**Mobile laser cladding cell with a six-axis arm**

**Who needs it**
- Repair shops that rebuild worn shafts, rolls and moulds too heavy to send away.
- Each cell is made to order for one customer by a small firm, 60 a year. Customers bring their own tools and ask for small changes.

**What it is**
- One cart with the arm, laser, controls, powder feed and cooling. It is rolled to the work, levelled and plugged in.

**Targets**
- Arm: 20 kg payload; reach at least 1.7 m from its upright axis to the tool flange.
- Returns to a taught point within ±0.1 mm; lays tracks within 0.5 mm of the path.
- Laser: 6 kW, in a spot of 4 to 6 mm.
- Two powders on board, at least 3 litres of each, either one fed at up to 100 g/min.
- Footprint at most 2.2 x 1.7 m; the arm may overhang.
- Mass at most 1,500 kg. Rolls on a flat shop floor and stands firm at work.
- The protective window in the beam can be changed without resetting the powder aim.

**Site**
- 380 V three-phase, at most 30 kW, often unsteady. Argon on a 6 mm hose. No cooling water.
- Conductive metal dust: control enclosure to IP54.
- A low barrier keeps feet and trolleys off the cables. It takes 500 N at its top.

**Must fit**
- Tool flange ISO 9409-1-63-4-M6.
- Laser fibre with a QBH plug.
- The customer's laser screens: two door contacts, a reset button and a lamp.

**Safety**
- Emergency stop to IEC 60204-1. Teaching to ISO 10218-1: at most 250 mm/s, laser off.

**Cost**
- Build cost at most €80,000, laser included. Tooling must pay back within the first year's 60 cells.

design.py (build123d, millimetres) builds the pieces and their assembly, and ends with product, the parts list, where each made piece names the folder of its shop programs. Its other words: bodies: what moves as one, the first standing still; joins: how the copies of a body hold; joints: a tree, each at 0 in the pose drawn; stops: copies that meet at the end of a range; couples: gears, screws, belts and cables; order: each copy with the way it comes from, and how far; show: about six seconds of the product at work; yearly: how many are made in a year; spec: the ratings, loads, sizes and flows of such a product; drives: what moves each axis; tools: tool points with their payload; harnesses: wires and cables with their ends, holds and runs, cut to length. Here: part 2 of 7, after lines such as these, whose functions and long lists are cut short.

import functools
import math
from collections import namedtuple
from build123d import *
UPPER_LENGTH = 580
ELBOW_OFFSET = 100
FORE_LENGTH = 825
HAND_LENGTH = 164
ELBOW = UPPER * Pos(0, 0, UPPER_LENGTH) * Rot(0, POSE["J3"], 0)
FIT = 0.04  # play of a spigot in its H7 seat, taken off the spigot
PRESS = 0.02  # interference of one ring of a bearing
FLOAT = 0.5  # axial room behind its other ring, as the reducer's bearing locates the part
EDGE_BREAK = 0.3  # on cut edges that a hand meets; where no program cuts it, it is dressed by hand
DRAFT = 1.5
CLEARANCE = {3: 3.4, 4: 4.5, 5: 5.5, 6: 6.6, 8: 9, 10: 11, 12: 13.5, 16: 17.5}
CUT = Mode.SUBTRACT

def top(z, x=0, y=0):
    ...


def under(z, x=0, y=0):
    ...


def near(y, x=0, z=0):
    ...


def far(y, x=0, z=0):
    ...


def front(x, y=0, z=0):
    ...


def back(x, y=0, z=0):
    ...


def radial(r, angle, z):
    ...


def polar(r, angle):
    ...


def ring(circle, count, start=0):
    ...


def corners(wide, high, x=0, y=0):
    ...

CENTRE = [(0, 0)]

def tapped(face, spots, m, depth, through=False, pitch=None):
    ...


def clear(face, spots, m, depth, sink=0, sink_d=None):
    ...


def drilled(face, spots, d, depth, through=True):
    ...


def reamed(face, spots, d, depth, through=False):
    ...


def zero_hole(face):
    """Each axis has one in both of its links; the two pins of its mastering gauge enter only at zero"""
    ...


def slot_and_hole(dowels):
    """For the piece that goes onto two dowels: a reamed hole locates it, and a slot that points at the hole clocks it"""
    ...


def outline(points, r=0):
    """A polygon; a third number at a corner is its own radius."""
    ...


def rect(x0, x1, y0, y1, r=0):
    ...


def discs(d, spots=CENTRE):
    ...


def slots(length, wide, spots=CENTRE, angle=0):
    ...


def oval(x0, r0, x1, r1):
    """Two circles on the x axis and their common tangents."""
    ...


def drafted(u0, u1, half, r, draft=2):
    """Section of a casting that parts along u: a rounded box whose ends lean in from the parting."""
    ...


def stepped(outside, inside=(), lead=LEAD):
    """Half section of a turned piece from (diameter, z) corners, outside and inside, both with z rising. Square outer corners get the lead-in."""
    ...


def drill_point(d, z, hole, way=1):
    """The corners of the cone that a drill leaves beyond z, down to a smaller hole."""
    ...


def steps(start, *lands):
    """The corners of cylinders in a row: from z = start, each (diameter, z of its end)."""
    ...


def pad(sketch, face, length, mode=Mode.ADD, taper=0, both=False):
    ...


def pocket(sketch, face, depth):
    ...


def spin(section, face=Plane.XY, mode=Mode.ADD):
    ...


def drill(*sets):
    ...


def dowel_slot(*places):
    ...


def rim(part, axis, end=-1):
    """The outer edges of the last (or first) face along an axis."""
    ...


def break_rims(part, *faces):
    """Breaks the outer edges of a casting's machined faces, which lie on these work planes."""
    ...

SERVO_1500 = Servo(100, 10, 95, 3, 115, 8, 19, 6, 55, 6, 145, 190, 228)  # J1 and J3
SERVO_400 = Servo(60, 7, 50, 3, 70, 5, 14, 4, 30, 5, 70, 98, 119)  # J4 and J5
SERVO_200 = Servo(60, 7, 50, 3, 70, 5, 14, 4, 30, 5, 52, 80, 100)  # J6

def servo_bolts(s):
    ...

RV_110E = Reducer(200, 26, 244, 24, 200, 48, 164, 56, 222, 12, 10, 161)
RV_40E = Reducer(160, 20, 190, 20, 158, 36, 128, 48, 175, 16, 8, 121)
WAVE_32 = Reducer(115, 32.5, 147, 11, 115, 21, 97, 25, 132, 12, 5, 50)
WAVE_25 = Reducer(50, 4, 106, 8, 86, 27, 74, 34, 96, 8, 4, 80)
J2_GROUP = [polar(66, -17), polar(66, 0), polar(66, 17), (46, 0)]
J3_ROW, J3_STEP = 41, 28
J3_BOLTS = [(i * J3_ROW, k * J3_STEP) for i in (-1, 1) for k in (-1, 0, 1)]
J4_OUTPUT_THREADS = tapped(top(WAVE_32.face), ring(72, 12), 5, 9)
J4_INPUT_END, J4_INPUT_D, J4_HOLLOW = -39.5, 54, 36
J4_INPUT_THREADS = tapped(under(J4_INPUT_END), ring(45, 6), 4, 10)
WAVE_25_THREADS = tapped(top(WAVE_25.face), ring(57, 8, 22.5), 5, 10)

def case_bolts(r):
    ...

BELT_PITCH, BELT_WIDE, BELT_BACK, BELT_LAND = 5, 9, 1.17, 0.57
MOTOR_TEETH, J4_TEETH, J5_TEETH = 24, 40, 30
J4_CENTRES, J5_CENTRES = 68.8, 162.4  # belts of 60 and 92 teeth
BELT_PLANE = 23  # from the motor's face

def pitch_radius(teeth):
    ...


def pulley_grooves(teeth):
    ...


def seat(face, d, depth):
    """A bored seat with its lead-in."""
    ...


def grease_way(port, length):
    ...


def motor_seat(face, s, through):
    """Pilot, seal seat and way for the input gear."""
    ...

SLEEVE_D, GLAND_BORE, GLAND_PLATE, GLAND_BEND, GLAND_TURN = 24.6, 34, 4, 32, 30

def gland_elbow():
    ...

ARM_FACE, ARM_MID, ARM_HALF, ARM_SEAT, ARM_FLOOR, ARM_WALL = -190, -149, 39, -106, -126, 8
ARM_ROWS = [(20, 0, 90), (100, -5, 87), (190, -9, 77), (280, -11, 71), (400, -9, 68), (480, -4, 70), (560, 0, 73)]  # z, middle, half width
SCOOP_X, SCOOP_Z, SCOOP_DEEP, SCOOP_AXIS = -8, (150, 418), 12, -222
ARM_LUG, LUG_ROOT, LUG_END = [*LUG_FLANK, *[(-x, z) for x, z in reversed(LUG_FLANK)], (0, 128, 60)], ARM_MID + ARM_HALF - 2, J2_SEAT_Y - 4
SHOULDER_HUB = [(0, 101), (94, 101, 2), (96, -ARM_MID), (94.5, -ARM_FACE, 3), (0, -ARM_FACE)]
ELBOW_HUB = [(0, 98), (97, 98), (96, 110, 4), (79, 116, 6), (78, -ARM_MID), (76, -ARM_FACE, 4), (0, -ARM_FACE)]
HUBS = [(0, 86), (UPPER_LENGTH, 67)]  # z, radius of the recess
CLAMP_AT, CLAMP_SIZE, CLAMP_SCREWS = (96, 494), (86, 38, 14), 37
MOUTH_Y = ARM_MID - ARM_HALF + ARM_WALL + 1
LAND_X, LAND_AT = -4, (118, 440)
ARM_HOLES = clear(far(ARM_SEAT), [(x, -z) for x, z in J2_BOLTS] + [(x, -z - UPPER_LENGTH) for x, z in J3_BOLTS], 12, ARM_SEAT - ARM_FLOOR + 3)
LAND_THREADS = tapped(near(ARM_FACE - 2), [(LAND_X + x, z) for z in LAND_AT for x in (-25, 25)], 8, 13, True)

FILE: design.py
LAND_MOUTHS = [near(LAND_THREADS.face.origin.Y, *spot) for spot in LAND_THREADS.spots]
CLAMP_HOLES = clear(near(ARM_MID - ARM_HALF), [(x, z) for z in CLAMP_AT for x in (-CLAMP_SCREWS, CLAMP_SCREWS)], 5, ARM_WALL + 1)
UPPER_ARM_ZEROS = [zero_hole(front(94.6, -114)), zero_hole(back(-96.8, -103, UPPER_LENGTH))]
WASHER_PLATE = 3


def arm_scoop(more=0):
    """The long flute in the upper arm's face."""
    face, (z0, z1) = ARM_MID - ARM_HALF + more, SCOOP_Z
    with BuildPart() as scoop:
        with BuildSketch(front(SCOOP_X)):
            with BuildLine():
                ThreePointArc((face - 0.5, z0), (face + SCOOP_DEEP, (z0 + z1) / 2), (face - 0.5, z1))
                Polyline((face - 0.5, z1), (SCOOP_AXIS, z1), (SCOOP_AXIS, z0), (face - 0.5, z0))
            make_face()
        revolve(axis=Axis((SCOOP_X, SCOOP_AXIS, 0), (0, 0, 1)))
    return scoop.part


def upper_arm_skin():
    scoop = arm_scoop()
    with BuildPart() as skin:
        loft([top(z, x, ARM_MID) * drafted(-half, half, ARM_HALF, 15) for z, x, half in ARM_ROWS])
        spin(SHOULDER_HUB, near(0))
        fillet(skin.edges(Select.NEW), 4)
        spin(ELBOW_HUB, near(0, 0, UPPER_LENGTH))
        for z in LAND_AT:
            pad(slots(80, 28), near(ARM_FACE + 4, LAND_X, z), 6, taper=8)
        extrude(near(LUG_ROOT) * -outline(ARM_LUG, 4), LUG_END - LUG_ROOT, taper=1.1)
        add(scoop, mode=CUT)
    return skin.part


def upper_arm_room():
    """The two recesses, and the way for the cables between them"""
    scoop = arm_scoop(ARM_WALL)
    with BuildPart() as room:
        loft([top(z, x, ARM_MID) * rect(ARM_WALL + 1 - half, half - ARM_WALL - 1, ARM_WALL - ARM_HALF, ARM_HALF - ARM_WALL, 9) for z, x, half in ARM_ROWS[1:-1]])
        add(scoop, mode=CUT)
        for (z, r), way in zip(HUBS, (1, -1)):
            spin([(0, 2 - ARM_FLOOR), (r - 2, 2 - ARM_FLOOR, 2), (r, -ARM_FACE), (0, -ARM_FACE)], near(0, 0, z))
            extrude(top(z + way * 30) * rect(-46, 46, MOUTH_Y, MOUTH_Y + 44, 2), 100, dir=(0, 0, way))
    return room.part


def make_upper_arm():
    skin, room = upper_arm_skin(), upper_arm_room()
    with BuildPart() as arm:
        add(skin)
        add(room, mode=CUT)
        for (z, r), hub, reducer in zip(HUBS, (SHOULDER_HUB, ELBOW_HUB), (RV_110E, RV_40E)):
            seat(far(-hub[0][1], 0, z), reducer.output, -ARM_SEAT - hub[0][1])
            pad(discs(2 * r - 6), near(ARM_FLOOR, 0, z), 10, CUT)
        for mouth in LAND_MOUTHS:
            seat(mouth, LAND_THREADS.d, 1)
        drill(ARM_HOLES, LAND_THREADS, CLAMP_HOLES, *UPPER_ARM_ZEROS)
    return arm.part


def make_shoulder_washer_plate():
    with BuildPart() as plate:
        pad(outline([(28, 0), (70, -44), (79, 0, 60), (70, 44)], 11), top(0), WASHER_PLATE)
        pocket(discs(CLEARANCE[12], J2_GROUP), top(WASHER_PLATE), WASHER_PLATE)
    return plate.part


def make_elbow_washer_plate():
    with BuildPart() as plate:
        pad(slots(2 * J3_STEP + 25, 25, [(J3_ROW, 0)], 90), top(0), WASHER_PLATE)
        pocket(discs(CLEARANCE[12], J3_BOLTS[3:]), top(WASHER_PLATE), WASHER_PLATE)
    return plate.part


CLAMP_SLIT = (0, 47, 12, 21)
CLAMP_THREADS = [tapped(near(0, -CLAMP_SCREWS), CENTRE, 5, 14), tapped(far(CLAMP_SIZE[1], CLAMP_SCREWS), CENTRE, 5, CLAMP_SIZE[1] - CLAMP_SLIT[3], True)]
CLAMP_LEG_HOLE = clear(near(0, CLAMP_SCREWS), CENTRE, 5, CLAMP_SLIT[2])


def make_sleeve_clamp():
    """Its long screw draws the slit in and squeezes the sleeve where it enters the upper arm"""
    wide, high, thick = CLAMP_SIZE
    with BuildPart() as clamp:
        pad(rect(-wide / 2, wide / 2, 0, high, 3), top(0), thick / 2, both=True)
        pad(discs(SLEEVE_D, [(0, high / 2)]) + rect(*CLAMP_SLIT), top(0), thick / 2, CUT, both=True)
        drill(*CLAMP_THREADS, CLAMP_LEG_HOLE)
    return clamp.part


# ---------------------------------------------------------------- elbow housing
NOSE, ELBOW_WALL = 232, 8
ELBOW_ROWS = [(-96, 20, 258, 84, 24), (-25, 6, 260, 84, 24), (50, 0, 257, 84, 27), (110, 2, 247, 84, 40), (160, 8, 226, 83, 58), (200, 15, 198, 81.5, 71), (NOSE + 3, 20, 180, 80, 76)]  # x, z from, z to, half width, corner
J3_SEAT_Y, J3_MOTOR_Y, BARREL_NEAR, BARREL_FAR = -58, 4, 95, 88
J3_SEAT, J3_MOTOR_SEAT = near(J3_SEAT_Y), far(J3_MOTOR_Y)
BARREL = [(0, -BARREL_FAR), (104.5, -BARREL_FAR, 4), (107, 0), (104.5, BARREL_NEAR, 3), (0, BARREL_NEAR)]
BARREL_INSIDE = [(0, -90), (84, -90), (84, 14), (100, 26), (106, 60), (106, 90), (0, 90)]  # the metal that the room leaves round J3
REDUCER_WELL = [(0, 28), (70, 28, 3), (72, 39), (77, 39.5), (78, 61), (93, 61.5), (94, BARREL_NEAR), (0, BARREL_NEAR)]  # as cast
MOTOR_WELL = [(0, J3_MOTOR_Y + 2), (72, J3_MOTOR_Y + 2, 2), (75, BARREL_FAR), (0, BARREL_FAR)]
REAR_SLOPE, REAR_OUT = 55, 110
REAR_FACE = Plane(Rot(0, -REAR_SLOPE, 0) * Pos(0, 0, REAR_OUT))
REAR_WINDOW = (28, 212, -62, 62, 14)
HUMP = (130, 213, 58, 212)  # over the J4 belt: x from, x to, half width, top
STEP_PAD = (128, 166, 42, 239)  # between hump and boom pad, sizes as for the hump
BOOM_PAD, BOOM_PAD_HALF = top(264, 78), (24, 50)
NOSE_FACE = front(NOSE, 0, ELBOW_OFFSET)
SIDE_GLAND = near(-92, 76, 155)
SIDE_PANEL = [(-4, 150), (38, 212), (100, 216), (208, 153), (203, 126), (120, 52), (30, 60)]  # the raised flat round the gland
NOSE_SEAT, SIDE_OPENING, AIR_SPOT_FACE, J3_INPUT_WAY = 17, (44, 18), 18, 34
J4_MOTOR_FACE, MOTOR_PLATE = 172, 5
J4_MOTOR_Z = ELBOW_OFFSET + J4_CENTRES
J4_PLATE_SPOTS = [(-40, 14), (40, 14)]
J3_CASE_THREADS = tapped(J3_SEAT, case_bolts(RV_40E), 8, 17)
J3_MOTOR_THREADS = tapped(J3_MOTOR_SEAT, servo_bolts(SERVO_1500), 8, 17)
NOSE_THREADS = tapped(NOSE_FACE, case_bolts(WAVE_32), 5, 13)
REAR_THREADS = tapped(REAR_FACE, [(s, y) for s in (10, 138) for y in (-73, 73)], 5, 8)
BOOM_THREADS = tapped(BOOM_PAD, corners(26, 64), 6, 12)
SIDE_GLAND_THREADS = tapped(SIDE_GLAND, ring(74, 4), 4, 8)
J4_PLATE_THREADS = tapped(front(HUMP[1], 0, J4_MOTOR_Z), J4_PLATE_SPOTS, 6, HUMP[1] - J4_MOTOR_FACE - MOTOR_PLATE, True)
AIR_PORT = tapped(near(-80, 196, ELBOW_OFFSET), CENTRE, 10, 9, True, 1)
ELBOW_LUGS = [(120, 2), (96, 64)]
LUG_THREADS = tapped(near(-92), ELBOW_LUGS, 8, 10)
J3_GREASE_PORTS = [tapped(face, CENTRE, 10, 10, pitch=1) for face in (under(-106, 0, -32), back(-106, -32))]
J3_GREASE_WAYS = [grease_way(port, 37) for port in J3_GREASE_PORTS]
J3_LEAD_HOLE, J3_LEADS = drilled(far(84, 95, 135), CENTRE, 20, 10), 11
ELBOW_ZERO = zero_hole(back(-105.8, -48))


def boom_land():
    """The boom pad's face inside its broken edge."""
    return drafted(EDGE_BREAK - BOOM_PAD_HALF[0], BOOM_PAD_HALF[0] - EDGE_BREAK, BOOM_PAD_HALF[1] - EDGE_BREAK, 0.5, DRAFT)


def elbow_skin():
    x0, x1, half, high = HUMP
    with BuildPart() as hump:
        pad(rect(x0, x1 + 1, 130, high + 1, 7), near(0), half, taper=DRAFT, both=True)
        fillet(rim(hump, Axis.Y) + rim(hump, Axis.Y, 0), 5)
    with BuildPart() as flat:
        pad(outline(SIDE_PANEL, 16), near(-60), 27, taper=10)
        fillet(rim(flat, Axis.Y, 0), 3)
    with BuildPart() as skin:
        loft([Plane((x, 0, 0), (0, 0, 1), (1, 0, 0)) * drafted(z0, z1, wide, r) for x, z0, z1, wide, r in ELBOW_ROWS])
        for lean in (-DRAFT, DRAFT):
            split(bisect_by=Plane((ELBOW_ROWS[0][0], 0, 0), z_dir=(*polar(1, lean), 0)))
        pad(rect(-BOOM_PAD_HALF[0], BOOM_PAD_HALF[0], 220, BOOM_PAD.origin.Z + 3, 3), near(0, BOOM_PAD.origin.X), BOOM_PAD_HALF[1], taper=DRAFT, both=True)
        split(bisect_by=REAR_FACE.offset(3), keep=Keep.BOTTOM)
        add(hump.part)
        fillet(skin.edges(Select.NEW), 4)
        pad(rect(*STEP_PAD[:2], 200, STEP_PAD[3], 4), near(0), STEP_PAD[2], taper=DRAFT, both=True)
        fillet(skin.edges(Select.NEW), 3)
        spin(BARREL, near(0))
        pad(discs(90), SIDE_GLAND.offset(-16), 16, taper=8)
        fillet(skin.edges(Select.NEW), 4)
        add(flat.part)
        for spot, d in zip(ELBOW_LUGS, (42, 28)):
            pad(discs(d, [spot]), near(0), 92, taper=DRAFT)
        extrude(near(0) * -discs(42, ELBOW_LUGS[:1]).face(), 50, taper=15)
        spin(REDUCER_WELL, near(0), CUT)
        spin(MOTOR_WELL, far(0), CUT)
    return skin.part


def elbow_room():
    x0, x1, half, high = HUMP
    w = ELBOW_WALL
    with BuildPart() as relief:  # keeps the wall even under the step pad
        pad(rect(STEP_PAD[0] - w, STEP_PAD[1] - w, 200, STEP_PAD[3] - w - 1, 4), near(0), STEP_PAD[2] - w, taper=DRAFT, both=True)
        fillet(rim(relief, Axis.Y) + rim(relief, Axis.Y, 0), 3)
    with BuildPart() as room:
        loft([Plane((x, 0, 0), (0, 0, 1), (1, 0, 0)) * rect(z0 + w + 2, z1 - w - 4, w - wide, wide - w, r - w - 1) for x, z0, z1, wide, r in ELBOW_ROWS])
        split(bisect_by=REAR_FACE.offset(-13), keep=Keep.BOTTOM)
        split(bisect_by=front(x1 - w), keep=Keep.BOTTOM)
        pad(rect(w - half, half - w, 120, high - w, 5), front(x0), x1 - w - x0)
        add(relief.part)
        pad(rect(*REAR_WINDOW), REAR_FACE.offset(-15), 18)
        pad(discs(WAVE_32.pilot - 6), NOSE_FACE.offset(-30), 33)
        spin(BARREL_INSIDE, near(0), CUT)
        pad(rect(-120, -40, -100, 100), top(0), 70, CUT)
        pad(slots(32, 18, [(1.2 * y, z) for y, z in J4_PLATE_SPOTS]), front(J4_MOTOR_FACE + MOTOR_PLATE, 0, J4_MOTOR_Z), 30, CUT)  # bosses for the motor plate
    return room.part


def make_elbow_housing():
    skin, room = elbow_skin(), elbow_room()
    with BuildPart() as bevel:
        pad(offset(boom_land(), 1), BOOM_PAD.offset(-1), 1)
        pad(offset(boom_land(), 1), BOOM_PAD.offset(-1), 1, CUT, taper=45)
    with BuildPart() as elbow:
        add(skin)
        add(room, mode=CUT)
        for face in (REAR_FACE, NOSE_FACE, BOOM_PAD):
            split(bisect_by=face, keep=Keep.BOTTOM)
        add(bevel.part, mode=CUT)
        pad(discs(RV_40E.flange + 2), J3_SEAT, 40, CUT)
        seat(J3_SEAT, RV_40E.pilot, RV_40E.sunk + 2)
        pad(discs(140), J3_MOTOR_SEAT, 10, CUT)
        motor_seat(J3_MOTOR_SEAT, SERVO_1500, J3_INPUT_WAY)
        seat(NOSE_FACE, WAVE_32.pilot, NOSE_SEAT)
        pad(discs(AIR_SPOT_FACE), AIR_PORT.face, 6, CUT)
        pocket(discs(SIDE_OPENING[0]), SIDE_GLAND, SIDE_OPENING[1])
        drill(J3_CASE_THREADS, J3_MOTOR_THREADS, NOSE_THREADS, REAR_THREADS, BOOM_THREADS, SIDE_GLAND_THREADS, J4_PLATE_THREADS)
        drill(AIR_PORT, LUG_THREADS, *J3_GREASE_WAYS, *J3_GREASE_PORTS, J3_LEAD_HOLE, ELBOW_ZERO)
        break_rims(elbow, REAR_FACE, NOSE_FACE)
    return elbow.part


REAR_COVER_WALL = 3


def rear_cover_body(less):
    with BuildPart() as shell:
        with BuildSketch(near(0)):
            add(outline([(-26, -30), (14, 33, 22), (196, 46, 30), (263, -30)]))
            if less:
                offset(amount=-less)
        extrude(amount=82 - less, both=True)
        chamfer([e for e in rim(shell, Axis.Y) + rim(shell, Axis.Y, 0) if e.center().Z > -20], 15 - 0.6 * less)
    return shell.part


def make_rear_cover():
    outer, inner = rear_cover_body(0), rear_cover_body(REAR_COVER_WALL)
    wells = [(s, 1.1 * y) for s, y in REAR_THREADS.spots]
    with BuildPart() as room:
        add(inner)
        pad(slots(36, 21, wells, 90), top(-1), 60, CUT)
    with BuildPart() as cover:
        add(outer)
        add(room.part, mode=CUT)
        split(bisect_by=top(0))
        pad(slots(30, 15, wells, 90), top(4), 60, CUT)
        pocket(discs(CLEARANCE[5], REAR_THREADS.spots), top(4), 4)
    return cover.part


def make_elbow_gland():
    with BuildPart() as gland:
        spin(stepped(steps(0, (84, GLAND_PLATE))))
        pad(discs(62) - discs(GLAND_BORE + 6), top(GLAND_PLATE), 3)
        pocket(discs(CLEARANCE[4], SIDE_GLAND_THREADS.spots), top(GLAND_PLATE), GLAND_PLATE)
        gland_elbow()
    return gland.part


# ---------------------------------------------------------------- J4 and forearm; the turned pieces lie along z, at their distance from the elbow
J4_SEAT, COLLAR_END, COLLAR_D = 250, 290, 158
J4_FACE, FOREARM_ROOT, FOREARM_TIP = J4_SEAT + WAVE_32.face, COLLAR_END + 1, 585
J4_SEAL = (130, 150, 10)
COLLAR = stepped(steps(NOSE, (COLLAR_D, COLLAR_END)), steps(NOSE, (WAVE_32.pilot, J4_SEAT), (148, COLLAR_END - J4_SEAL[2]), (J4_SEAL[1], COLLAR_END)))
COLLAR_HOLES = clear(under(NOSE), case_bolts(WAVE_32), 5, J4_SEAT - NOSE)
COLLAR_ZERO, FOREARM_ZERO = [zero_hole(radial(COLLAR_D / 2, 0, z)) for z in (NOSE + 9, FOREARM_ROOT + 4.5)]
LINER_D, LINER_BORE, LINER_END = 33, 27, 180
ROOT_BOLTS, TIP_BOLTS = ring(118, 8, 22.5), ring(92, 8, 22.5)
ROOT_PILOT, TIP_PILOT, PILOT_DEEP = 96, 70, 4
J4_FLANGE_BACK = J4_FACE - 3  # an H7 recess centres it on the reducer's output
J4_FLANGE = stepped(steps(J4_FLANGE_BACK, (J4_SEAL[0], FOREARM_ROOT), (ROOT_PILOT - FIT, FOREARM_ROOT + 3)), steps(J4_FLANGE_BACK, (WAVE_32.output, J4_FACE), (LINER_D, FOREARM_ROOT + 3)))
J4_FLANGE_HOLES = clear(top(FOREARM_ROOT + 3), J4_OUTPUT_THREADS.spots, 5, 19, 6)
J4_FLANGE_THREADS = tapped(top(FOREARM_ROOT), ROOT_BOLTS, 6, 14.5)
LINER = stepped(steps(LINER_END, (LINER_D - 0.6, J4_FACE), (LINER_D - 0.1, FOREARM_ROOT + 3), (56, FOREARM_ROOT + 7)), steps(LINER_END, (LINER_BORE, FOREARM_ROOT + 7)), 1)
LINER_THREADS = tapped(J4_FLANGE_HOLES.face, ring(45, 2), 4, 8)
LINER_HOLES = clear(top(FOREARM_ROOT + 7), LINER_THREADS.spots, 4, 4)
J4_BELT_X = J4_MOTOR_FACE + BELT_PLANE
J4_PULLEY_FOOT, J4_PULLEY_SEAT = J4_BELT_X - 6, J4_SEAT + J4_INPUT_END
J4_PULLEY_WIDE = 12
J4_PULLEY = stepped(steps(J4_PULLEY_FOOT, (2 * (pitch_radius(J4_TEETH) - BELT_LAND), J4_PULLEY_FOOT + J4_PULLEY_WIDE), (57.6, J4_PULLEY_SEAT + 3)),
                    steps(J4_PULLEY_FOOT, (J4_HOLLOW, J4_PULLEY_SEAT), (J4_INPUT_D, J4_PULLEY_SEAT + 3)), 0.4)
J4_PULLEY_HOLES = clear(under(J4_PULLEY_FOOT), J4_INPUT_THREADS.spots, 4, J4_PULLEY_SEAT - J4_PULLEY_FOOT)
MOTOR_PLATE_THREADS = tapped(top(MOTOR_PLATE), servo_bolts(SERVO_400), 5, MOTOR_PLATE, True)
FOREARM = [(0, FOREARM_ROOT), (79, FOREARM_ROOT), (79, 302, 8), (50, 330, 26), (39, 556, 16), (53, 573, 8), (53, FOREARM_TIP), (0, FOREARM_TIP)]
FOREARM_ROOM = [(0, FOREARM_ROOT), (44, FOREARM_ROOT), (42, 335), (31, 556), (30, FOREARM_TIP), (0, FOREARM_TIP)]
GUIDE_THICK, GUIDE_BORE, WRIST_BUNDLE = 5, 28, 8.5  # the wrist's plugs pass the bore
GUIDE_FOOT = FOREARM_TIP - PILOT_DEEP - GUIDE_THICK
CABLE_GUIDE = stepped(steps(0, (TIP_PILOT + 0.09, GUIDE_THICK - 0.5)), steps(0, (GUIDE_BORE, GUIDE_THICK - 0.5)))
ROOT_HOLES, TIP_HOLES = clear(under(FOREARM_ROOT), ROOT_BOLTS, 6, 12), clear(top(FOREARM_TIP), TIP_BOLTS, 5, 10)
Notch = namedtuple("Notch", "bolt seat end wide below r")
FOREARM_NOTCHES = [Notch(ROOT_BOLTS[0], FOREARM_ROOT + ROOT_HOLES.depth, 350, 19, 6, 4.5), Notch(TIP_BOLTS[0], FOREARM_TIP - TIP_HOLES.depth, 540, 15, 4.8, 3)]  # seats of the screw heads


def make_collar():
    with BuildPart() as collar:
        spin(COLLAR)
        drill(COLLAR_HOLES, COLLAR_ZERO)
    return collar.part


def make_j4_output_flange():
    with BuildPart() as flange:
        spin(J4_FLANGE)
        drill(J4_FLANGE_HOLES, J4_FLANGE_THREADS, LINER_THREADS)
    return flange.part


def make_j4_liner():
    with BuildPart() as liner:
        spin(LINER)
        drill(LINER_HOLES)
    return liner.part


def make_j4_pulley():
    with BuildPart() as pulley:
        spin(J4_PULLEY)
        pad(pulley_grooves(J4_TEETH), top(J4_PULLEY_FOOT), J4_PULLEY_WIDE, CUT)
        drill(J4_PULLEY_HOLES)
    return pulley.part


def make_j4_motor_plate():
    """Slides in its slots to tighten the belt"""
    with BuildPart() as plate:
        pad(outline([(-31, -31), (31, -31), (48, 0), (48, 31), (-48, 31), (-48, 0)], 4), top(0), MOTOR_PLATE)
        pocket(discs(SERVO_400.pilot + 0.3) + slots(11, CLEARANCE[6], J4_PLATE_SPOTS, 90), top(MOTOR_PLATE), MOTOR_PLATE)
        drill(MOTOR_PLATE_THREADS)
    return plate.part


def notch_outlines(notch):
    """The two notches that are cut from one of the forearm's four sides, seen from +x."""
    z0, z1 = sorted((notch.seat, notch.end))
    return [rect(y - notch.wide / 2, y + notch.wide / 2, z0, z1, notch.r) for y in (-notch.bolt[1], notch.bolt[1])]


def make_forearm():
    with BuildPart() as forearm:
        spin(FOREARM)
        spin(FOREARM_ROOM, mode=CUT)
        seat(under(FOREARM_ROOT), ROOT_PILOT, PILOT_DEEP)
        seat(top(FOREARM_TIP), TIP_PILOT, PILOT_DEEP + GUIDE_THICK)
        drill(ROOT_HOLES, TIP_HOLES, FOREARM_ZERO)
        for notch in FOREARM_NOTCHES:
            for side in range(4):
                pad(Sketch(notch_outlines(notch)), Plane(Rot(0, 0, 90 * side) * front(notch.bolt[0] - notch.below).location), 40, CUT)
    return forearm.part


def make_cable_guide():
    """Pressed into the forearm's tip and shut in by the fork; its slit grommet holds the wrist's wires on the J4 axis"""
    with BuildPart() as guide:
        spin(CABLE_GUIDE)
    return guide.part


# ---------------------------------------------------------------- wrist fork and J5
J5_MOTOR_X = FORE_LENGTH - J5_CENTRES
FORK_HALF, FORK_FLOOR, FORK_GAP, FORK_CROTCH, FORK_RIM = 86, 70, 52, 718, 8
FORK_RADII, NECK_D = (62, 72), 106
STUB_BORE, STUB_BEARING = 74, (55, 72, 9)  # 6811: tight in the wrist body, a slide fit on the stub
J5_SLACK = 8  # the motor slides so far toward J5, and the belt then lifts over the flanges
J5_PLATE_SPOTS = [(x, z) for x in (-8, 30) for z in (-41, 41)]
FORK_WINDOW = (J5_MOTOR_X - 44, J5_MOTOR_X + 31 + J5_SLACK, -33, 33)
FORK_NECK_THREADS = tapped(back(FOREARM_TIP), TIP_BOLTS, 5, 12)
J5_CASE_THREADS = tapped(near(-FORK_FLOOR, FORE_LENGTH), case_bolts(WAVE_25), 4, 10)
J5_PLATE_THREADS = tapped(near(-FORK_FLOOR, J5_MOTOR_X), J5_PLATE_SPOTS, 5, 12, True)
STUB_THREADS = tapped(far(FORK_FLOOR, FORE_LENGTH), ring(88, 6, 30), 4, 10)
FORK_CLIP_THREAD, FORK_SPACER = tapped(far(FORK_FLOOR, FORE_LENGTH - 53, -38), CENTRE, 4, 10), (4.3, 10, 6)  # the spacer lifts J6's leads over the stub's screws
COVER_SPOTS = [(x + u, v) for x, r, angles in ((J5_MOTOR_X, FORK_RADII[0], (90, 180, 270)), (FORE_LENGTH, FORK_RADII[1], (-90, 0, 90))) for u, v in (polar(r - 4, a) for a in angles)]
COVER_THREADS = [tapped(face, COVER_SPOTS, 3, 8) for face in (near(-FORK_HALF), far(FORK_HALF))]
FORK_PAD_THREADS = tapped(top(69, 680), [(-15, 0), (15, 0)], 5, 8)
FORK_ZERO = zero_hole(under(-72.8, FORE_LENGTH, 61))
COVER_DEEP, COVER_WALL, COVER_LIP = 22, 2.5, 4
COVER_HOLE = 3.6  # ISO 273 coarse, as the printed cover's length scatters


def fork_outline(less=0):
    return oval(J5_MOTOR_X, FORK_RADII[0] - less, FORE_LENGTH, FORK_RADII[1] - less)


def fork_skin():
    lean = FORK_HALF * math.tan(math.radians(1.2))
    with BuildPart() as skin:
        pad(fork_outline(-lean), near(0), FORK_HALF + 2, taper=1.2, both=True)
        spin([(0, FOREARM_TIP - 6), (NECK_D / 2, FOREARM_TIP - 6), (NECK_D / 2, 620, 60), (60, J5_MOTOR_X), (0, J5_MOTOR_X)], front(0))
        fillet(skin.edges(Select.NEW), 6)
        pad(rect(654, 706, 40, 69, 3), near(0), 30, taper=DRAFT, both=True)  # pad for the user's hose clip
    return skin.part


def fork_window():
    x0, x1, z0, z1 = FORK_WINDOW
    return outline([(x0, -18), (x0 + 10, z0), (x1, z0), (x1, z1), (x0 + 10, z1), (x0, 18)], 4)


def fork_room():
    """The motor's room with its windows and the way from the neck"""
    with BuildPart() as room:
        pad(discs(108, [(J5_MOTOR_X, 0)]) & rect(0, FORK_CROTCH - 9, -60, 60), near(0), FORK_FLOOR - 12, both=True)
        fillet(room.edges(), 4)
        pad(fork_window(), near(0), FORK_HALF + 2, both=True)
        pad(discs(56), front(FOREARM_TIP - 6), 50)
        for face in (near(-FORK_FLOOR - 2), far(FORK_FLOOR + 2)):
            pad(fork_outline(FORK_RIM + 2), face, FORK_HALF - FORK_FLOOR)
    return room.part


def fork_gap():
    with BuildPart() as gap:
        pad(rect(FORK_CROTCH, FORE_LENGTH + 100, -FORK_GAP, FORK_GAP, 5), top(0), 95, both=True)
    return gap.part


def make_wrist_fork():
    skin, room, gap = fork_skin(), fork_room(), fork_gap()
    with BuildPart() as fork:
        add(skin)
        add([room, gap], mode=CUT)
        for side, bore in ((near, WAVE_25.body), (far, STUB_BORE)):
            face = side(0).offset(FORK_HALF)
            split(bisect_by=face, keep=Keep.BOTTOM)
            pocket(fork_outline(FORK_RIM), face, FORK_HALF - FORK_FLOOR)
            seat(side(0, FORE_LENGTH).offset(FORK_FLOOR), bore, FORK_FLOOR - FORK_GAP + 1)
        pad(discs(NECK_D + 10) - discs(TIP_PILOT - FIT), back(FOREARM_TIP), 10, CUT)
        split(bisect_by=back(FOREARM_TIP - PILOT_DEEP), keep=Keep.BOTTOM)
        drill(FORK_NECK_THREADS, J5_CASE_THREADS, J5_PLATE_THREADS, STUB_THREADS, FORK_CLIP_THREAD, FORK_PAD_THREADS, FORK_ZERO, *COVER_THREADS)
    return fork.part


def make_wrist_cover():
    with BuildPart() as room:
        pad(fork_outline(FORK_RIM + 1.5), top(0), COVER_DEEP - COVER_WALL)
        fillet(rim(room, Axis.Z), 4)
    with BuildPart() as cover:
        pad(fork_outline(), top(0), COVER_DEEP, taper=12)
        fillet(rim(cover, Axis.Z), 8)
        add(room.part, mode=CUT)
        pad(discs(7.5, COVER_SPOTS), top(COVER_LIP), COVER_DEEP, CUT)
        pocket(discs(COVER_HOLE, COVER_SPOTS), top(COVER_LIP), COVER_LIP)
    return cover.part


def make_j5_motor_plate():
    """Slides in its slots to tighten the belt"""
    with BuildPart() as plate:
        pad(outline([(-32, -34), (-20, -48), (40, -48), (40, 48), (-20, 48), (-32, 34)], 4), top(0), MOTOR_PLATE)
        pocket(discs(SERVO_400.pilot + 0.3) + slots(CLEARANCE[5] + J5_SLACK + 2, CLEARANCE[5], [(x + 1 - J5_SLACK / 2, z) for x, z in J5_PLATE_SPOTS]), top(MOTOR_PLATE), MOTOR_PLATE)
        drill(MOTOR_PLATE_THREADS)
    return plate.part


WRIST_HALF, J5_FACE_Y, WRIST_NOSE = 50, 44, 90
STUB = stepped(steps(WRIST_HALF - STUB_BEARING[2], (STUB_BEARING[0] - FIT / 2, WRIST_HALF + FLOAT), (60, FORK_GAP + 1), (STUB_BORE - FIT, FORK_FLOOR), (98, FORK_FLOOR + 4)),
               [(46, WRIST_HALF - STUB_BEARING[2]), (46, FORK_FLOOR - 6), (62, FORK_FLOOR + 4)])
STUB_HOLES = clear(top(FORK_FLOOR + 4), STUB_THREADS.spots, 4, 4)


def make_bearing_stub():
    with BuildPart() as stub:
        spin(STUB)
        drill(STUB_HOLES)
    return stub.part


# ---------------------------------------------------------------- wrist body, J6 and tool flange
WRIST_R, WRIST_PILOT, WRIST_WAY = 58, 92, (68, 8)
J6_MOTOR_FACE, J6_SEAT = 98, 106
J6_FACE = J6_SEAT + WAVE_25.face

J5_OUTPUT_HOLES = clear(near(-J5_FACE_Y), WAVE_25_THREADS.spots, 5, 8)
WRIST_NOSE_THREADS = tapped(front(WRIST_NOSE), [polar(56, a + b) for a in (90, 270) for b in (-30, 0, 30)], 5, 12)
MOTOR_FLANGE = stepped([*steps(WRIST_NOSE - 3, (WRIST_PILOT - FIT, WRIST_NOSE), (130, 97)), (114, J6_SEAT)], steps(WRIST_NOSE - 3, (84, J6_MOTOR_FACE), (WAVE_25.pilot, J6_SEAT)))
MOTOR_FLANGE_FLAT = 51
MOTOR_FLANGE_HOLES = clear(top(J6_SEAT), WRIST_NOSE_THREADS.spots, 5, J6_SEAT - WRIST_NOSE, 10)
J6_MOTOR_THREADS = tapped(top(J6_SEAT), servo_bolts(SERVO_200), 5, J6_SEAT - J6_MOTOR_FACE, True)
J6_CASE_THREADS = tapped(top(J6_SEAT), case_bolts(WAVE_25), 4, 10)
TOOL_PILOT, TOOL_RIM = 40, 80  # ISO 9409-1-63-4-M6
TOOL_FLANGE = stepped(steps(J6_FACE - 3, (86, J6_FACE + 12), (TOOL_RIM - FIT, HAND_LENGTH)), [(WAVE_25.output, J6_FACE - 3), (WAVE_25.output, J6_FACE), *steps(J6_FACE, (30, HAND_LENGTH - 6), (TOOL_PILOT, HAND_LENGTH))])
TOOL_FLANGE_HOLES = clear(top(HAND_LENGTH), WAVE_25_THREADS.spots, 5, HAND_LENGTH - J6_FACE, 12)
TOOL_THREADS = tapped(top(HAND_LENGTH), ring(63, 4, 45), 6, 14)
TOOL_DOWEL = reamed(top(HAND_LENGTH), [(0, 31.5)], 6, 8)
J6_ZERO_ANGLE = 255
WRIST_ZEROS = [zero_hole(under(-WRIST_R, 0, 44)), zero_hole(Plane(front(0).location * radial(66, J6_ZERO_ANGLE, WRIST_NOSE - 6).location))]
TOOL_ZERO = zero_hole(radial(43, J6_ZERO_ANGLE, J6_FACE + 6))
# A liner, pressed into the wrist body behind its bearing, reaches through the stub and carries the inner end of a flat coil of J6's leads
J5_LINER_SEAT, J5_LINER_D, J5_LINER_END, WRIST_CLIP_ANGLE = (70, 4.5), 44, 87, -120
J5_LINER_FACE = far(WRIST_HALF - STUB_BEARING[2])
J5_LINER_FOOT = J5_LINER_FACE.origin.Y - J5_LINER_SEAT[1]
J5_LINER = stepped(steps(J5_LINER_FOOT, (J5_LINER_SEAT[0] + 3 * PRESS, J5_LINER_FACE.origin.Y - FLOAT), (J5_LINER_D, J5_LINER_END)),
                   [(GUIDE_BORE + 10, J5_LINER_FOOT), (GUIDE_BORE, J5_LINER_FOOT + 10), (GUIDE_BORE, J5_LINER_END - 2), (GUIDE_BORE + 2, J5_LINER_END)], 0.3)
WRIST_CLIP_THREAD = tapped(top(J5_LINER_END, 18.3), CENTRE, 4, 8)


def wrist_body_skin():
    with BuildPart() as skin:
        pad(outline([(-WRIST_R, -WRIST_R, 54), (50, -WRIST_R - 2, 60), (80, -70), (110, -70), (110, 70), (80, 70), (50, WRIST_R + 2, 60), (-WRIST_R, WRIST_R, 54)], 4), near(0), WRIST_HALF + 2, taper=DRAFT, both=True)
        spin([(0, -70), (86, -70), (86, 36), (66, 76, 20), (66, WRIST_NOSE + 2), (0, WRIST_NOSE + 2)], front(0), Mode.INTERSECT)
    return skin.part


def wrist_body_room():
    with BuildPart() as room:
        pad(outline([(-49, -42, 40), (110, -42), (110, 42), (-49, 42, 40)]), near(34.5), 70.5)
        fillet(rim(room, Axis.Y) + rim(room, Axis.Y, 0), 7)
    return room.part


def make_wrist_body():
    skin, room = wrist_body_skin(), wrist_body_room()
    with BuildPart() as wrist:
        add(skin)
        add(room, mode=CUT)
        for face in (front(WRIST_NOSE), near(-WRIST_HALF), far(WRIST_HALF)):
            split(bisect_by=face, keep=Keep.BOTTOM)
        seat(near(-WRIST_HALF), WAVE_25.output, WRIST_HALF - J5_FACE_Y)
        seat(far(WRIST_HALF), STUB_BEARING[1] - PRESS, STUB_BEARING[2])
        pocket(discs(J5_LINER_SEAT[0]), J5_LINER_FACE, J5_LINER_SEAT[1])
        pocket(discs(WRIST_WAY[0]), J5_LINER_FACE, WRIST_WAY[1])
        seat(front(WRIST_NOSE), WRIST_PILOT, PILOT_DEEP)
        drill(J5_OUTPUT_HOLES, WRIST_NOSE_THREADS, *WRIST_ZEROS)
    return wrist.part


def make_j5_liner():
    with BuildPart() as liner:
        spin(J5_LINER)
        drill(WRIST_CLIP_THREAD)
    return liner.part


def make_j6_motor_flange():
    with BuildPart() as flange:
        spin(MOTOR_FLANGE)
        for face in (front(MOTOR_FLANGE_FLAT), back(-MOTOR_FLANGE_FLAT)):  # flats that pass between the fork's cheeks
            split(bisect_by=face, keep=Keep.BOTTOM)
        drill(MOTOR_FLANGE_HOLES, J6_MOTOR_THREADS, J6_CASE_THREADS)
    return flange.part


def make_tool_flange():
    with BuildPart() as flange:
        spin(TOOL_FLANGE)
        drill(TOOL_FLANGE_HOLES, TOOL_THREADS, TOOL_DOWEL, TOOL_ZERO)
    return flange.part


# ---------------------------------------------------------------- hose boom
BOOM = ELBOW * BOOM_PAD.location
BOOM_FOOT, MAST, MAST_LENGTH = 10, (22, 3), 258
ROD_D, ROD_START, ROD_RISE, ROD_BEND, ROD_ANGLE, ROD_REACH = 16, 180, 135, 32, 85, 735
ROD_TOP = Pos(ROD_BEND, 0, ROD_START + ROD_RISE) * Rot(0, ROD_ANGLE, 0) * Pos(-ROD_BEND, 0, 0)  # z along the overhang, -x up
MAST_SOCKET = drilled(top(MAST_LENGTH), CENTRE, ROD_D + 0.5, BOOM_FOOT + MAST_LENGTH - ROD_START, False)  # the rod slips in before it is welded
EYE_AT, EYE_THICK, EYE_UP, EYE_HOLE = (76, 686), 4, 10, 9
MAST_EYE = Rot(0, 0, 40) * Plane((MAST[0] / 2, EYE_THICK / 2, 40), (0, 0, -1), (0, -1, 0)).location
LOOP_BORE, LOOP_BAND = 32, (1.5, 7.6)
LOOP_UP = EYE_UP + (LOOP_BORE + LOOP_BAND[0]) / 2 + 1.5


BOOM_FOOT_HOLES = clear(top(BOOM_FOOT), BOOM_THREADS.spots + CENTRE, 6, BOOM_FOOT)


def make_boom_foot():
    with BuildPart() as foot:
        pad(rect(-23, 23, -44, 44, 4), top(0), BOOM_FOOT)
        drill(BOOM_FOOT_HOLES)
    return foot.part


def make_boom_mast():
    with BuildPart() as mast:
        pad(discs(MAST[0]) - discs(MAST[0] - 2 * MAST[1]), top(0), MAST_LENGTH)
        drill(MAST_SOCKET)
    return mast.part


def make_boom_rod():
    with BuildPart() as rod:
        pad(discs(ROD_D), top(ROD_START), ROD_RISE)
        revolve(top(ROD_START + ROD_RISE) * discs(ROD_D), Axis((ROD_BEND, 0, ROD_START + ROD_RISE), (0, 1, 0)), ROD_ANGLE)
        pad(discs(ROD_D), Plane(ROD_TOP), ROD_REACH)
    return rod.part


def make_boom_eye():
    with BuildPart() as eye:
        pad(outline([(-9, 0, 2), (9, 0, 2), (9, EYE_UP + 9, 8.5), (-9, EYE_UP + 9, 8.5)]), top(0), EYE_THICK)
        pocket(discs(EYE_HOLE, [(0, EYE_UP)]), top(EYE_THICK), EYE_THICK)
    return eye.part


def make_fibre_loop():
    """A tie through an eye, closed to a loose ring: fibre and hoses slide and turn in it."""
    thick, wide = LOOP_BAND
    with BuildPart() as loop:
        pad(discs(LOOP_BORE + 2 * thick) - discs(LOOP_BORE), front(0, LOOP_UP, EYE_THICK / 2), wide / 2, both=True)
    return loop.part


LABEL_THICK, BOOM_LABEL_AT, BOOM_LABEL_LONG = 0.3, 300, 160


def make_boom_label():
    """Under the rod, where it is read from the floor"""
    with BuildPart() as label:
        pad(discs(ROD_D + 2 * LABEL_THICK) - discs(ROD_D) - rect(-ROD_D, 1, -ROD_D, ROD_D), top(0), BOOM_LABEL_LONG)
    return label.part


# ---------------------------------------------------------------- tool bracket and cladding head; z is up from the tool flange
POST_FLANGE, POST_LENGTH, BRACKET_THICK, BRACKET_END, BRACKET_FOOT = 14, 92, 12, 226, -290
PLATE_UNDER, BRACKET_BACK = -POST_LENGTH - BRACKET_THICK, BRACKET_END - BRACKET_THICK
PLATE_OVERHANG = 1  # beyond the head plate, for a wall of 1.5 at the counterbores
TOOL_POST = stepped(steps(-POST_LENGTH, (45, -POST_FLANGE), (86, 0), (TOOL_PILOT - FIT, 4)))
POST_HOLES = clear(top(0), TOOL_THREADS.spots, 6, POST_FLANGE)
POST_DOWEL = reamed(top(0), [(31.5, 0)], 6, 8)
POST_THREADS = tapped(under(-POST_LENGTH), ring(30, 4, 45), 6, 16)
GUSSET = (76, 52, 12)
GUSSET_OUTLINE = [(0, 0), (-GUSSET[0], 0), (-GUSSET[0], -6), (-8, -GUSSET[1]), (0, -GUSSET[1])]
GUSSET_TOP_THREADS = tapped(top(PLATE_UNDER), [(BRACKET_BACK - 28, 0), (BRACKET_BACK - 46, 0)], 5, 11)
GUSSET_END_THREADS = tapped(front(BRACKET_BACK), [(0, PLATE_UNDER - 22), (0, PLATE_UNDER - 36)], 5, 11)
HEAD_PLATE_THREADS = tapped(top(PLATE_UNDER, BRACKET_BACK + BRACKET_THICK / 2), ring(32, 2, 90), 6, 16)
BLOCK, BEAM_X, BEAM_STEP, BEAM_BORE = 70, BRACKET_END + 35, 75, 36
BARREL_TOP, BARREL_SEAM, BLOCK_TOP, BLOCK_FOOT = -194, -258, -350, -428  # fibre block, beam barrel and mirror block, one under the other
MIRROR_Z, MIRROR_D, MIRROR_FLANGE = (BLOCK_TOP + BLOCK_FOOT) / 2, 46, 12
FIBRE_BLOCK_MOUNT, BARREL_MOUNT = [tapped(back(BRACKET_END, 0, z), ring(40, 2), 6, 16) for z in (-215, -275)]
# Two dowels in each of the bracket's three joints keep the tool point after a knock or a refit
BRACKET_DOWELS = [reamed(face, spots, 6, 8) for face, spots in ((POST_THREADS.face, ring(32, 2)), (HEAD_PLATE_THREADS.face, ring(56, 2, 90)), (back(BRACKET_END, 0, -283), ring(58, 2)))]
BARREL_TOP_THREADS = tapped(top(BARREL_TOP, BEAM_X), ring(48, 4, 45), 4, 10)
BARREL_SEAM_THREADS, BARREL_FOOT_THREADS = [tapped(face, corners(58, 58), 5, 14) for face in (top(BARREL_SEAM, BEAM_X), under(BLOCK_TOP, BEAM_X))]
HEAD_CLIP_THREAD = tapped(front(BEAM_X + BLOCK / 2, 6, BARREL_TOP - 30), CENTRE, 4, 9)
MIRROR_FACES = [near(-BLOCK / 2, BEAM_X, MIRROR_Z), far(BEAM_STEP + BLOCK / 2, BEAM_X, MIRROR_Z)]
MIRROR_THREADS = [tapped(face, ring(57, 4, 45), 4, 10) for face in MIRROR_FACES]
HEAD_DOWEL, SOCKET_PILOT = (4, 12), (38, 4)  # they clock the mirrors, and centre the blocks and the fibre on the barrel
MIRROR_DOWEL_R = 28.5
MIRROR_DOWELS = [reamed(face, [(0, MIRROR_DOWEL_R)], HEAD_DOWEL[0], 7) for face in MIRROR_FACES]
MIRROR_SLOT, _ = slot_and_hole(reamed(under(0), [(0, -MIRROR_DOWEL_R), *CENTRE], HEAD_DOWEL[0], 7))  # the pilot locates a mirror, and this slot only clocks it
FIBRE_BLOCK_DOWELS, SEAM_DOWELS, BARREL_DOWELS, BLOCK_DOWELS = [reamed(side(z, BEAM_X), ring(56, 2), HEAD_DOWEL[0], 7) for z in (BARREL_SEAM, BLOCK_TOP) for side in (under, top)]
FIBRE_BLOCK_SLOT, FIBRE_BLOCK_DOWEL = slot_and_hole(FIBRE_BLOCK_DOWELS)
BARREL_SLOT, BARREL_DOWEL = slot_and_hole(BARREL_DOWELS)
HOLDER_FACE, HOLDER_THICK, GLASS_WAY = under(BLOCK_FOOT, BEAM_X, BEAM_STEP), 24, 32  # holder, drawer and nozzle have their z along the beam
HOLDER_THREADS = tapped(HOLDER_FACE, corners(59, 59), 4, 10)
HOLDER_HOLES = clear(top(HOLDER_THICK), HOLDER_THREADS.spots, 4, HOLDER_THICK, 12)
SHIM_THICK, SHIMS = 1, 2  # none to six shims set the spot at the powder's crossing from 5.5 to 4.2
NOZZLE_FACE = HOLDER_FACE.offset(HOLDER_THICK + SHIMS * SHIM_THICK)
DRAWER_HALF, DRAWER_THICK, DRAWER_PLAY, DRAWER_END = 24, 8.5, 0.1, 47
DRAWER_THREAD = tapped(far(BLOCK / 2, 21, DRAWER_THICK / 2), CENTRE, 3, BLOCK / 2 - DRAWER_HALF, True)  # the screw's tip locks the drawer
DRAWER_CATCH = drilled(DRAWER_THREAD.face.offset(-DRAWER_THREAD.depth), CENTRE, 3.2, 5.5, False)
DRAWER_GRIP = drilled(under(DRAWER_PLAY, DRAWER_END - 6), ring(24, 2, 90), 6, DRAWER_THICK)
NOZZLE_THREADS = tapped(top(HOLDER_THICK), ring(58, 4, 45), 4, 12.5)
CENTRING_SEAT, CENTRING_D = (47, 13), 44  # four screws shift the nozzle by 1.2 each way, until the powder meets the beam
CENTRING_THREADS = [tapped(radial(BLOCK / 2, 90 * k, HOLDER_THICK - 4.2), CENTRE, 4, (BLOCK - CENTRING_SEAT[0]) / 2, True) for k in range(4)]
GLASS_SEAL, SEAL_LIP, SEAL_SQUEEZE = (36, 42.4, 3.1), 0.7, 0.3  # pressed into the drawer, it keeps the glass there and slides on the mirror block
COVER_GLASS = (42, 3)
GLASS_SEAT = (42.2, COVER_GLASS[1] + GLASS_SEAL[2] - SEAL_SQUEEZE)
RAMP_LONG, RAMP_ANGLE, WAY_CHAMFER = 3, 15, (35, 30)  # the block's edge and its beam way lead the seal in; the chamfer's diameter and slope
SEAL_RAMP = Plane(HOLDER_FACE.location * Pos(BLOCK / 2 - RAMP_LONG, 0) * Rot(0, RAMP_ANGLE, 0))
COLLIMATOR, FOCUS = 200, 150  # focal lengths: the beam is 32 across between the mirrors, 8.7 at the tip and 5.1 on the work, where 6 kW give 300 W/mm2
MIRROR_BLANK = stepped(steps(-BLOCK / 2 - 21, (MIRROR_D - FIT, MIRROR_FLANGE)))
MIRROR_HOLES = clear(top(MIRROR_FLANGE), MIRROR_THREADS[0].spots, 4, MIRROR_FLANGE)
WATER_PORTS = tapped(top(MIRROR_FLANGE), [(-14, 0), (14, 0)], 6, 6)
WATER_WAYS = drilled(top(MIRROR_FLANGE), WATER_PORTS.spots, 5, 32, False)
NOZZLE_D, NOZZLE_LENGTH, NOZZLE_FLANGE, NOZZLE_MOUTH, NOZZLE_BORE, NOZZLE_THROATS = 68, 44, 16, 26, 12, [(18, 30), (15, 40)]  # stepped down round the beam's cone
JACKET_SEAT, WATER_JACKET = (CENTRING_D + 0.1, 1.5), (35, 3, 13)  # a ring channel under a brazed lid: diameter, width, floor
JET_ANGLE, JET_R, DISH_D = 25, 8, 20.5  # the tip is dished square to the powder jets
DISH_DEEP = (DISH_D - NOZZLE_BORE) / 2 * math.tan(math.radians(JET_ANGLE))
NOZZLE = stepped([*steps(0, (NOZZLE_D, NOZZLE_FLANGE), (46, 33)), (22, NOZZLE_LENGTH)],
                 [*steps(0, JACKET_SEAT, (NOZZLE_MOUTH, 8)), (NOZZLE_THROATS[0][0], 20), *drill_point(*NOZZLE_THROATS[0], NOZZLE_THROATS[1][0]),
                  *drill_point(*NOZZLE_THROATS[1], NOZZLE_BORE), (NOZZLE_BORE, NOZZLE_LENGTH - DISH_DEEP), (DISH_D, NOZZLE_LENGTH)], 0.4)
JACKET_LID = stepped(steps(0.5 - CENTRING_SEAT[1], (CENTRING_D, JACKET_SEAT[1])), steps(0.5 - CENTRING_SEAT[1], (NOZZLE_MOUTH, JACKET_SEAT[1])), 0.3)
NOZZLE_HOLES, NOZZLE_WASHER = drilled(under(0), NOZZLE_THREADS.spots, 6.4, NOZZLE_FLANGE), (4.3, 9, 2)
NOZZLE_FLAT, SPOT_FACE, PORT_Z = 22, 14, 25
NOZZLE_PORTS = [tapped(radial(NOZZLE_FLAT, a, PORT_Z), CENTRE, 6, 6.5) for a in (90, 270, 0)]  # powder, powder, shield gas
JACKET_PORTS = [tapped(radial(33, a, NOZZLE_FLANGE / 2), CENTRE, 6, 6.5) for a in (0, 180)]  # water out, water in
JACKET_WAYS = [drilled(port.face, CENTRE, 5, 15, False) for port in JACKET_PORTS]
POWDER_JETS = [drilled(Plane(Rot(0, 0, a) * Pos(JET_R, 0, NOZZLE_LENGTH) * Rot(0, -JET_ANGLE, 0)), CENTRE, 1.8, 20, False) for a in (90, 270)]  # they cross 17 below the tip, spread to 4 or 5
GAS_WAY = drilled(NOZZLE_PORTS[2].face, CENTRE, 3, 16)
# One Y block joins the two hoppers' hoses, and a second parts the stream evenly between the jets, so either hopper feeds both
Y_HALF, Y_THICK, Y_STEM, Y_BRANCH, Y_ANGLE = 16, 16, 20, 32, 15
Y_PORTS = [tapped(radial(r, angle, Y_THICK / 2), CENTRE, 6, 5.5) for r, angle in ((Y_STEM, 90), (Y_BRANCH, 270 - Y_ANGLE), (Y_BRANCH, 270 + Y_ANGLE))]
Y_WAYS = [drilled(port.face, CENTRE, 3.2, length, False) for port, length in zip(Y_PORTS, (Y_STEM, Y_BRANCH, Y_BRANCH))]
Y_HOLES = clear(top(Y_THICK), [(-11, -10), (11, -10)], 4, Y_THICK, 4.5)
SPLITTER_THREADS = tapped(front(BEAM_X + BLOCK / 2, BEAM_STEP, BLOCK_TOP + 2), Y_HOLES.spots, 4, 9)
HOSE_BUNDLE = 14


def make_tool_post():
    with BuildPart() as post:
        spin(TOOL_POST)
        drill(POST_HOLES, POST_DOWEL, POST_THREADS, BRACKET_DOWELS[0])
    return post.part


def through(threads, thick, sink=0):
    """The clearance holes, in a piece so thick, for the screws that go into these threads."""
    return clear(threads.face.offset(thick), threads.spots, threads.d, thick, sink)


def sunk(threads):
    """Through a plate of the bracket, with the screws' heads below its face."""
    return through(threads, BRACKET_THICK, threads.d + 0.5)


def pinned(dowels):
    return slot_and_hole(reamed(dowels.face.offset(BRACKET_THICK), dowels.spots, dowels.d, BRACKET_THICK, True))


BRACKET_SLOTS, BRACKET_DOWEL_HOLES = zip(*map(pinned, BRACKET_DOWELS))
OFFSET_PLATE_SLOTS, HEAD_PLATE_SLOTS = BRACKET_SLOTS[:2], BRACKET_SLOTS[2:]
OFFSET_PLATE_HOLES = [*map(sunk, (POST_THREADS, GUSSET_TOP_THREADS, HEAD_PLATE_THREADS)), *BRACKET_DOWEL_HOLES[:2]]
HEAD_PLATE_HOLES = [*map(sunk, (GUSSET_END_THREADS, FIBRE_BLOCK_MOUNT, BARREL_MOUNT)), HEAD_PLATE_THREADS, BRACKET_DOWELS[1], BRACKET_DOWEL_HOLES[2]]


def make_offset_plate():
    with BuildPart() as plate:
        pad(rect(-28, BRACKET_END + PLATE_OVERHANG, -35, 35, 2), top(PLATE_UNDER), BRACKET_THICK)
        dowel_slot(*OFFSET_PLATE_SLOTS)
        drill(*OFFSET_PLATE_HOLES)
    return plate.part


def make_head_plate():
    with BuildPart() as plate:
        pad(rect(-55, 55, BRACKET_FOOT, PLATE_UNDER, 2), front(BRACKET_BACK), BRACKET_THICK)
        dowel_slot(*HEAD_PLATE_SLOTS)
        drill(*HEAD_PLATE_HOLES)
    return plate.part


def make_gusset():
    with BuildPart() as gusset:
        pad(outline(GUSSET_OUTLINE), near(0, BRACKET_BACK, PLATE_UNDER), GUSSET[2] / 2, both=True)
        drill(GUSSET_TOP_THREADS, GUSSET_END_THREADS)
    return gusset.part


BLOCK_HOLES, FIBRE_BLOCK_HOLES = through(BARREL_FOOT_THREADS, BLOCK_TOP - BLOCK_FOOT, 20), through(BARREL_SEAM_THREADS, BARREL_TOP - BARREL_SEAM, 6)


def barrel_section():
    return rect(-BLOCK / 2, BLOCK / 2, -BLOCK / 2, BLOCK / 2) - discs(BEAM_BORE)


def make_fibre_block():
    with BuildPart() as block:
        pad(barrel_section(), top(BARREL_SEAM, BEAM_X), BARREL_TOP - BARREL_SEAM)
        seat(top(BARREL_TOP, BEAM_X), *SOCKET_PILOT)
        dowel_slot(FIBRE_BLOCK_SLOT)
        drill(FIBRE_BLOCK_MOUNT, BARREL_TOP_THREADS, FIBRE_BLOCK_HOLES, FIBRE_BLOCK_DOWEL, HEAD_CLIP_THREAD)
    return block.part


def make_beam_barrel():
    with BuildPart() as barrel:
        pad(barrel_section(), top(BLOCK_TOP, BEAM_X), BARREL_SEAM - BLOCK_TOP)
        dowel_slot(BARREL_SLOT)
        drill(BARREL_MOUNT, BARREL_SEAM_THREADS, BARREL_FOOT_THREADS, SEAM_DOWELS, BARREL_DOWEL, BRACKET_DOWELS[2])
    return barrel.part


def make_mirror_block():
    mouth, slope = WAY_CHAMFER
    with BuildPart() as block:
        pad(rect(-BLOCK / 2, BLOCK / 2, -BLOCK / 2, BEAM_STEP + BLOCK / 2), top(BLOCK_FOOT, BEAM_X), BLOCK_TOP - BLOCK_FOOT)
        for face in MIRROR_FACES:
            seat(face, MIRROR_D, (BEAM_STEP + BLOCK) / 2 + 1)
        seat(top(BLOCK_TOP, BEAM_X), BEAM_BORE, BLOCK_TOP - MIRROR_Z)
        pocket(discs(GLASS_WAY), HOLDER_FACE, MIRROR_Z - BLOCK_FOOT)
        spin([(0, 0), (mouth / 2, 0), (0, -mouth / 2 * math.tan(math.radians(slope)))], HOLDER_FACE, CUT)
        split(bisect_by=SEAL_RAMP, keep=Keep.BOTTOM)
        drill(BLOCK_HOLES, BLOCK_DOWELS, *MIRROR_THREADS, *MIRROR_DOWELS, HOLDER_THREADS, SPLITTER_THREADS)
    return block.part


def make_mirror(focal):
    """A water-cooled off-axis paraboloid: its focus lies to +y, and the parallel beam along z."""
    def height(r):
        return (focal ** 2 - r ** 2) / (2 * focal)

    inner, outer = focal - MIRROR_D / 2 - 1, focal + MIRROR_D / 2 + 1
    with BuildPart() as mirror_:
        spin(MIRROR_BLANK)
        pad(rect(-34, 34, -34, 34, 2), top(0), MIRROR_FLANGE)
        with BuildSketch(near(focal, 0, -BLOCK / 2)):
            with BuildLine():
                Bezier((inner, height(inner)), (focal, height(math.sqrt(inner * outer))), (outer, height(outer)))
                Polyline((outer, height(outer)), (inner, height(outer)), (inner, height(inner)))
            make_face()
        revolve(axis=Axis((0, focal, 0), (0, 0, 1)), mode=CUT)
        dowel_slot(MIRROR_SLOT)
        drill(MIRROR_HOLES, WATER_WAYS, WATER_PORTS)
        pad(discs(4), front(0, 0, -17), WATER_PORTS.spots[1][0], CUT, both=True)
    return mirror_.part


def drawer_way(less=0):
    return rect(less - DRAWER_HALF, DRAWER_END - less, less - DRAWER_HALF, DRAWER_HALF - less, max(5 - less, 0))


def make_nozzle_holder():
    with BuildPart() as holder:
        pad(rect(-BLOCK / 2, BLOCK / 2, -BLOCK / 2, BLOCK / 2) - discs(GLASS_WAY), top(0), HOLDER_THICK)
        pocket(drawer_way(), under(0), DRAWER_THICK)
        pocket(discs(CENTRING_SEAT[0]), top(HOLDER_THICK), CENTRING_SEAT[1])
        drill(HOLDER_HOLES, NOZZLE_THREADS, DRAWER_THREAD, *CENTRING_THREADS)
    return holder.part


def make_glass_drawer():
    """Takes the cover glass out sideways, while the nozzle stays set."""
    with BuildPart() as drawer:
        pad(drawer_way(DRAWER_PLAY) - discs(GLASS_WAY), top(DRAWER_PLAY), DRAWER_THICK - DRAWER_PLAY)
        pocket(discs(GLASS_SEAT[0]), under(0), GLASS_SEAT[1])
        drill(DRAWER_CATCH, DRAWER_GRIP)
    return drawer.part


def make_nozzle():
    """Bare copper, which darkens in use. With 2 L/min in its jacket, 350 W from the melt pool warm it by 30 K."""
    d, wide, floor = WATER_JACKET
    with BuildPart() as nozzle:
        spin(NOZZLE)
        pocket(discs(d + wide) - discs(d - wide), under(0), floor)
        for port in NOZZLE_PORTS + JACKET_PORTS:
            pad(discs(SPOT_FACE), port.face, 5, CUT)
        drill(NOZZLE_HOLES, *NOZZLE_PORTS, *JACKET_PORTS, *JACKET_WAYS, *POWDER_JETS, GAS_WAY)
    return nozzle.part


def make_jacket_lid():
    with BuildPart() as lid:
        spin(JACKET_LID)
    return lid.part


def make_nozzle_shim():
    with BuildPart() as shim:
        pad(discs(NOZZLE_D) - discs(CENTRING_D + 0.3) - discs(NOZZLE_HOLES.d, NOZZLE_HOLES.spots), top(0), SHIM_THICK)
    return shim.part


def make_y_block():
    tip = Y_BRANCH / math.cos(math.radians(Y_ANGLE))
    side = tip - Y_HALF * math.tan(math.radians(Y_ANGLE))
    with BuildPart() as block:
        pad(outline([(-Y_HALF, Y_STEM), (-Y_HALF, -side), (0, -tip), (Y_HALF, -side), (Y_HALF, Y_STEM)], 1.5), top(0), Y_THICK)
        drill(Y_HOLES, *Y_WAYS, *Y_PORTS)
    return block.part


def make_glass_seal():
    """A PTFE jacket, open inward, whose lips a steel spring spreads."""
    bore, outer, high = GLASS_SEAL
    with BuildPart() as seal:
        spin(stepped(steps(0, (outer, high)), steps(0, (bore, SEAL_LIP), (outer - 2, high - SEAL_LIP), (bore, high))))
    return seal.part


def make_cover_glass():
    with BuildPart() as glass:
        pad(discs(COVER_GLASS[0]), top(0), COVER_GLASS[1])
    return glass.part


def make_fibre_socket():
    with BuildPart() as socket:
        spin(stepped(steps(1 - SOCKET_PILOT[1], (SOCKET_PILOT[0] - FIT, 0), (58, 22), (36, 30)), steps(1 - SOCKET_PILOT[1], (24, 30))))
        drill(clear(top(22), BARREL_TOP_THREADS.spots, 4, 22, 14))
    return socket.part


def make_bayonet_ring():
    with BuildPart() as collar:
        spin(stepped(steps(30, (34, 42), (40, 58), (30, 66)), steps(30, (24, 66))))
    return collar.part


FIBRE_PLUG_TOP, NIPPLE_LENGTH = 240, 38
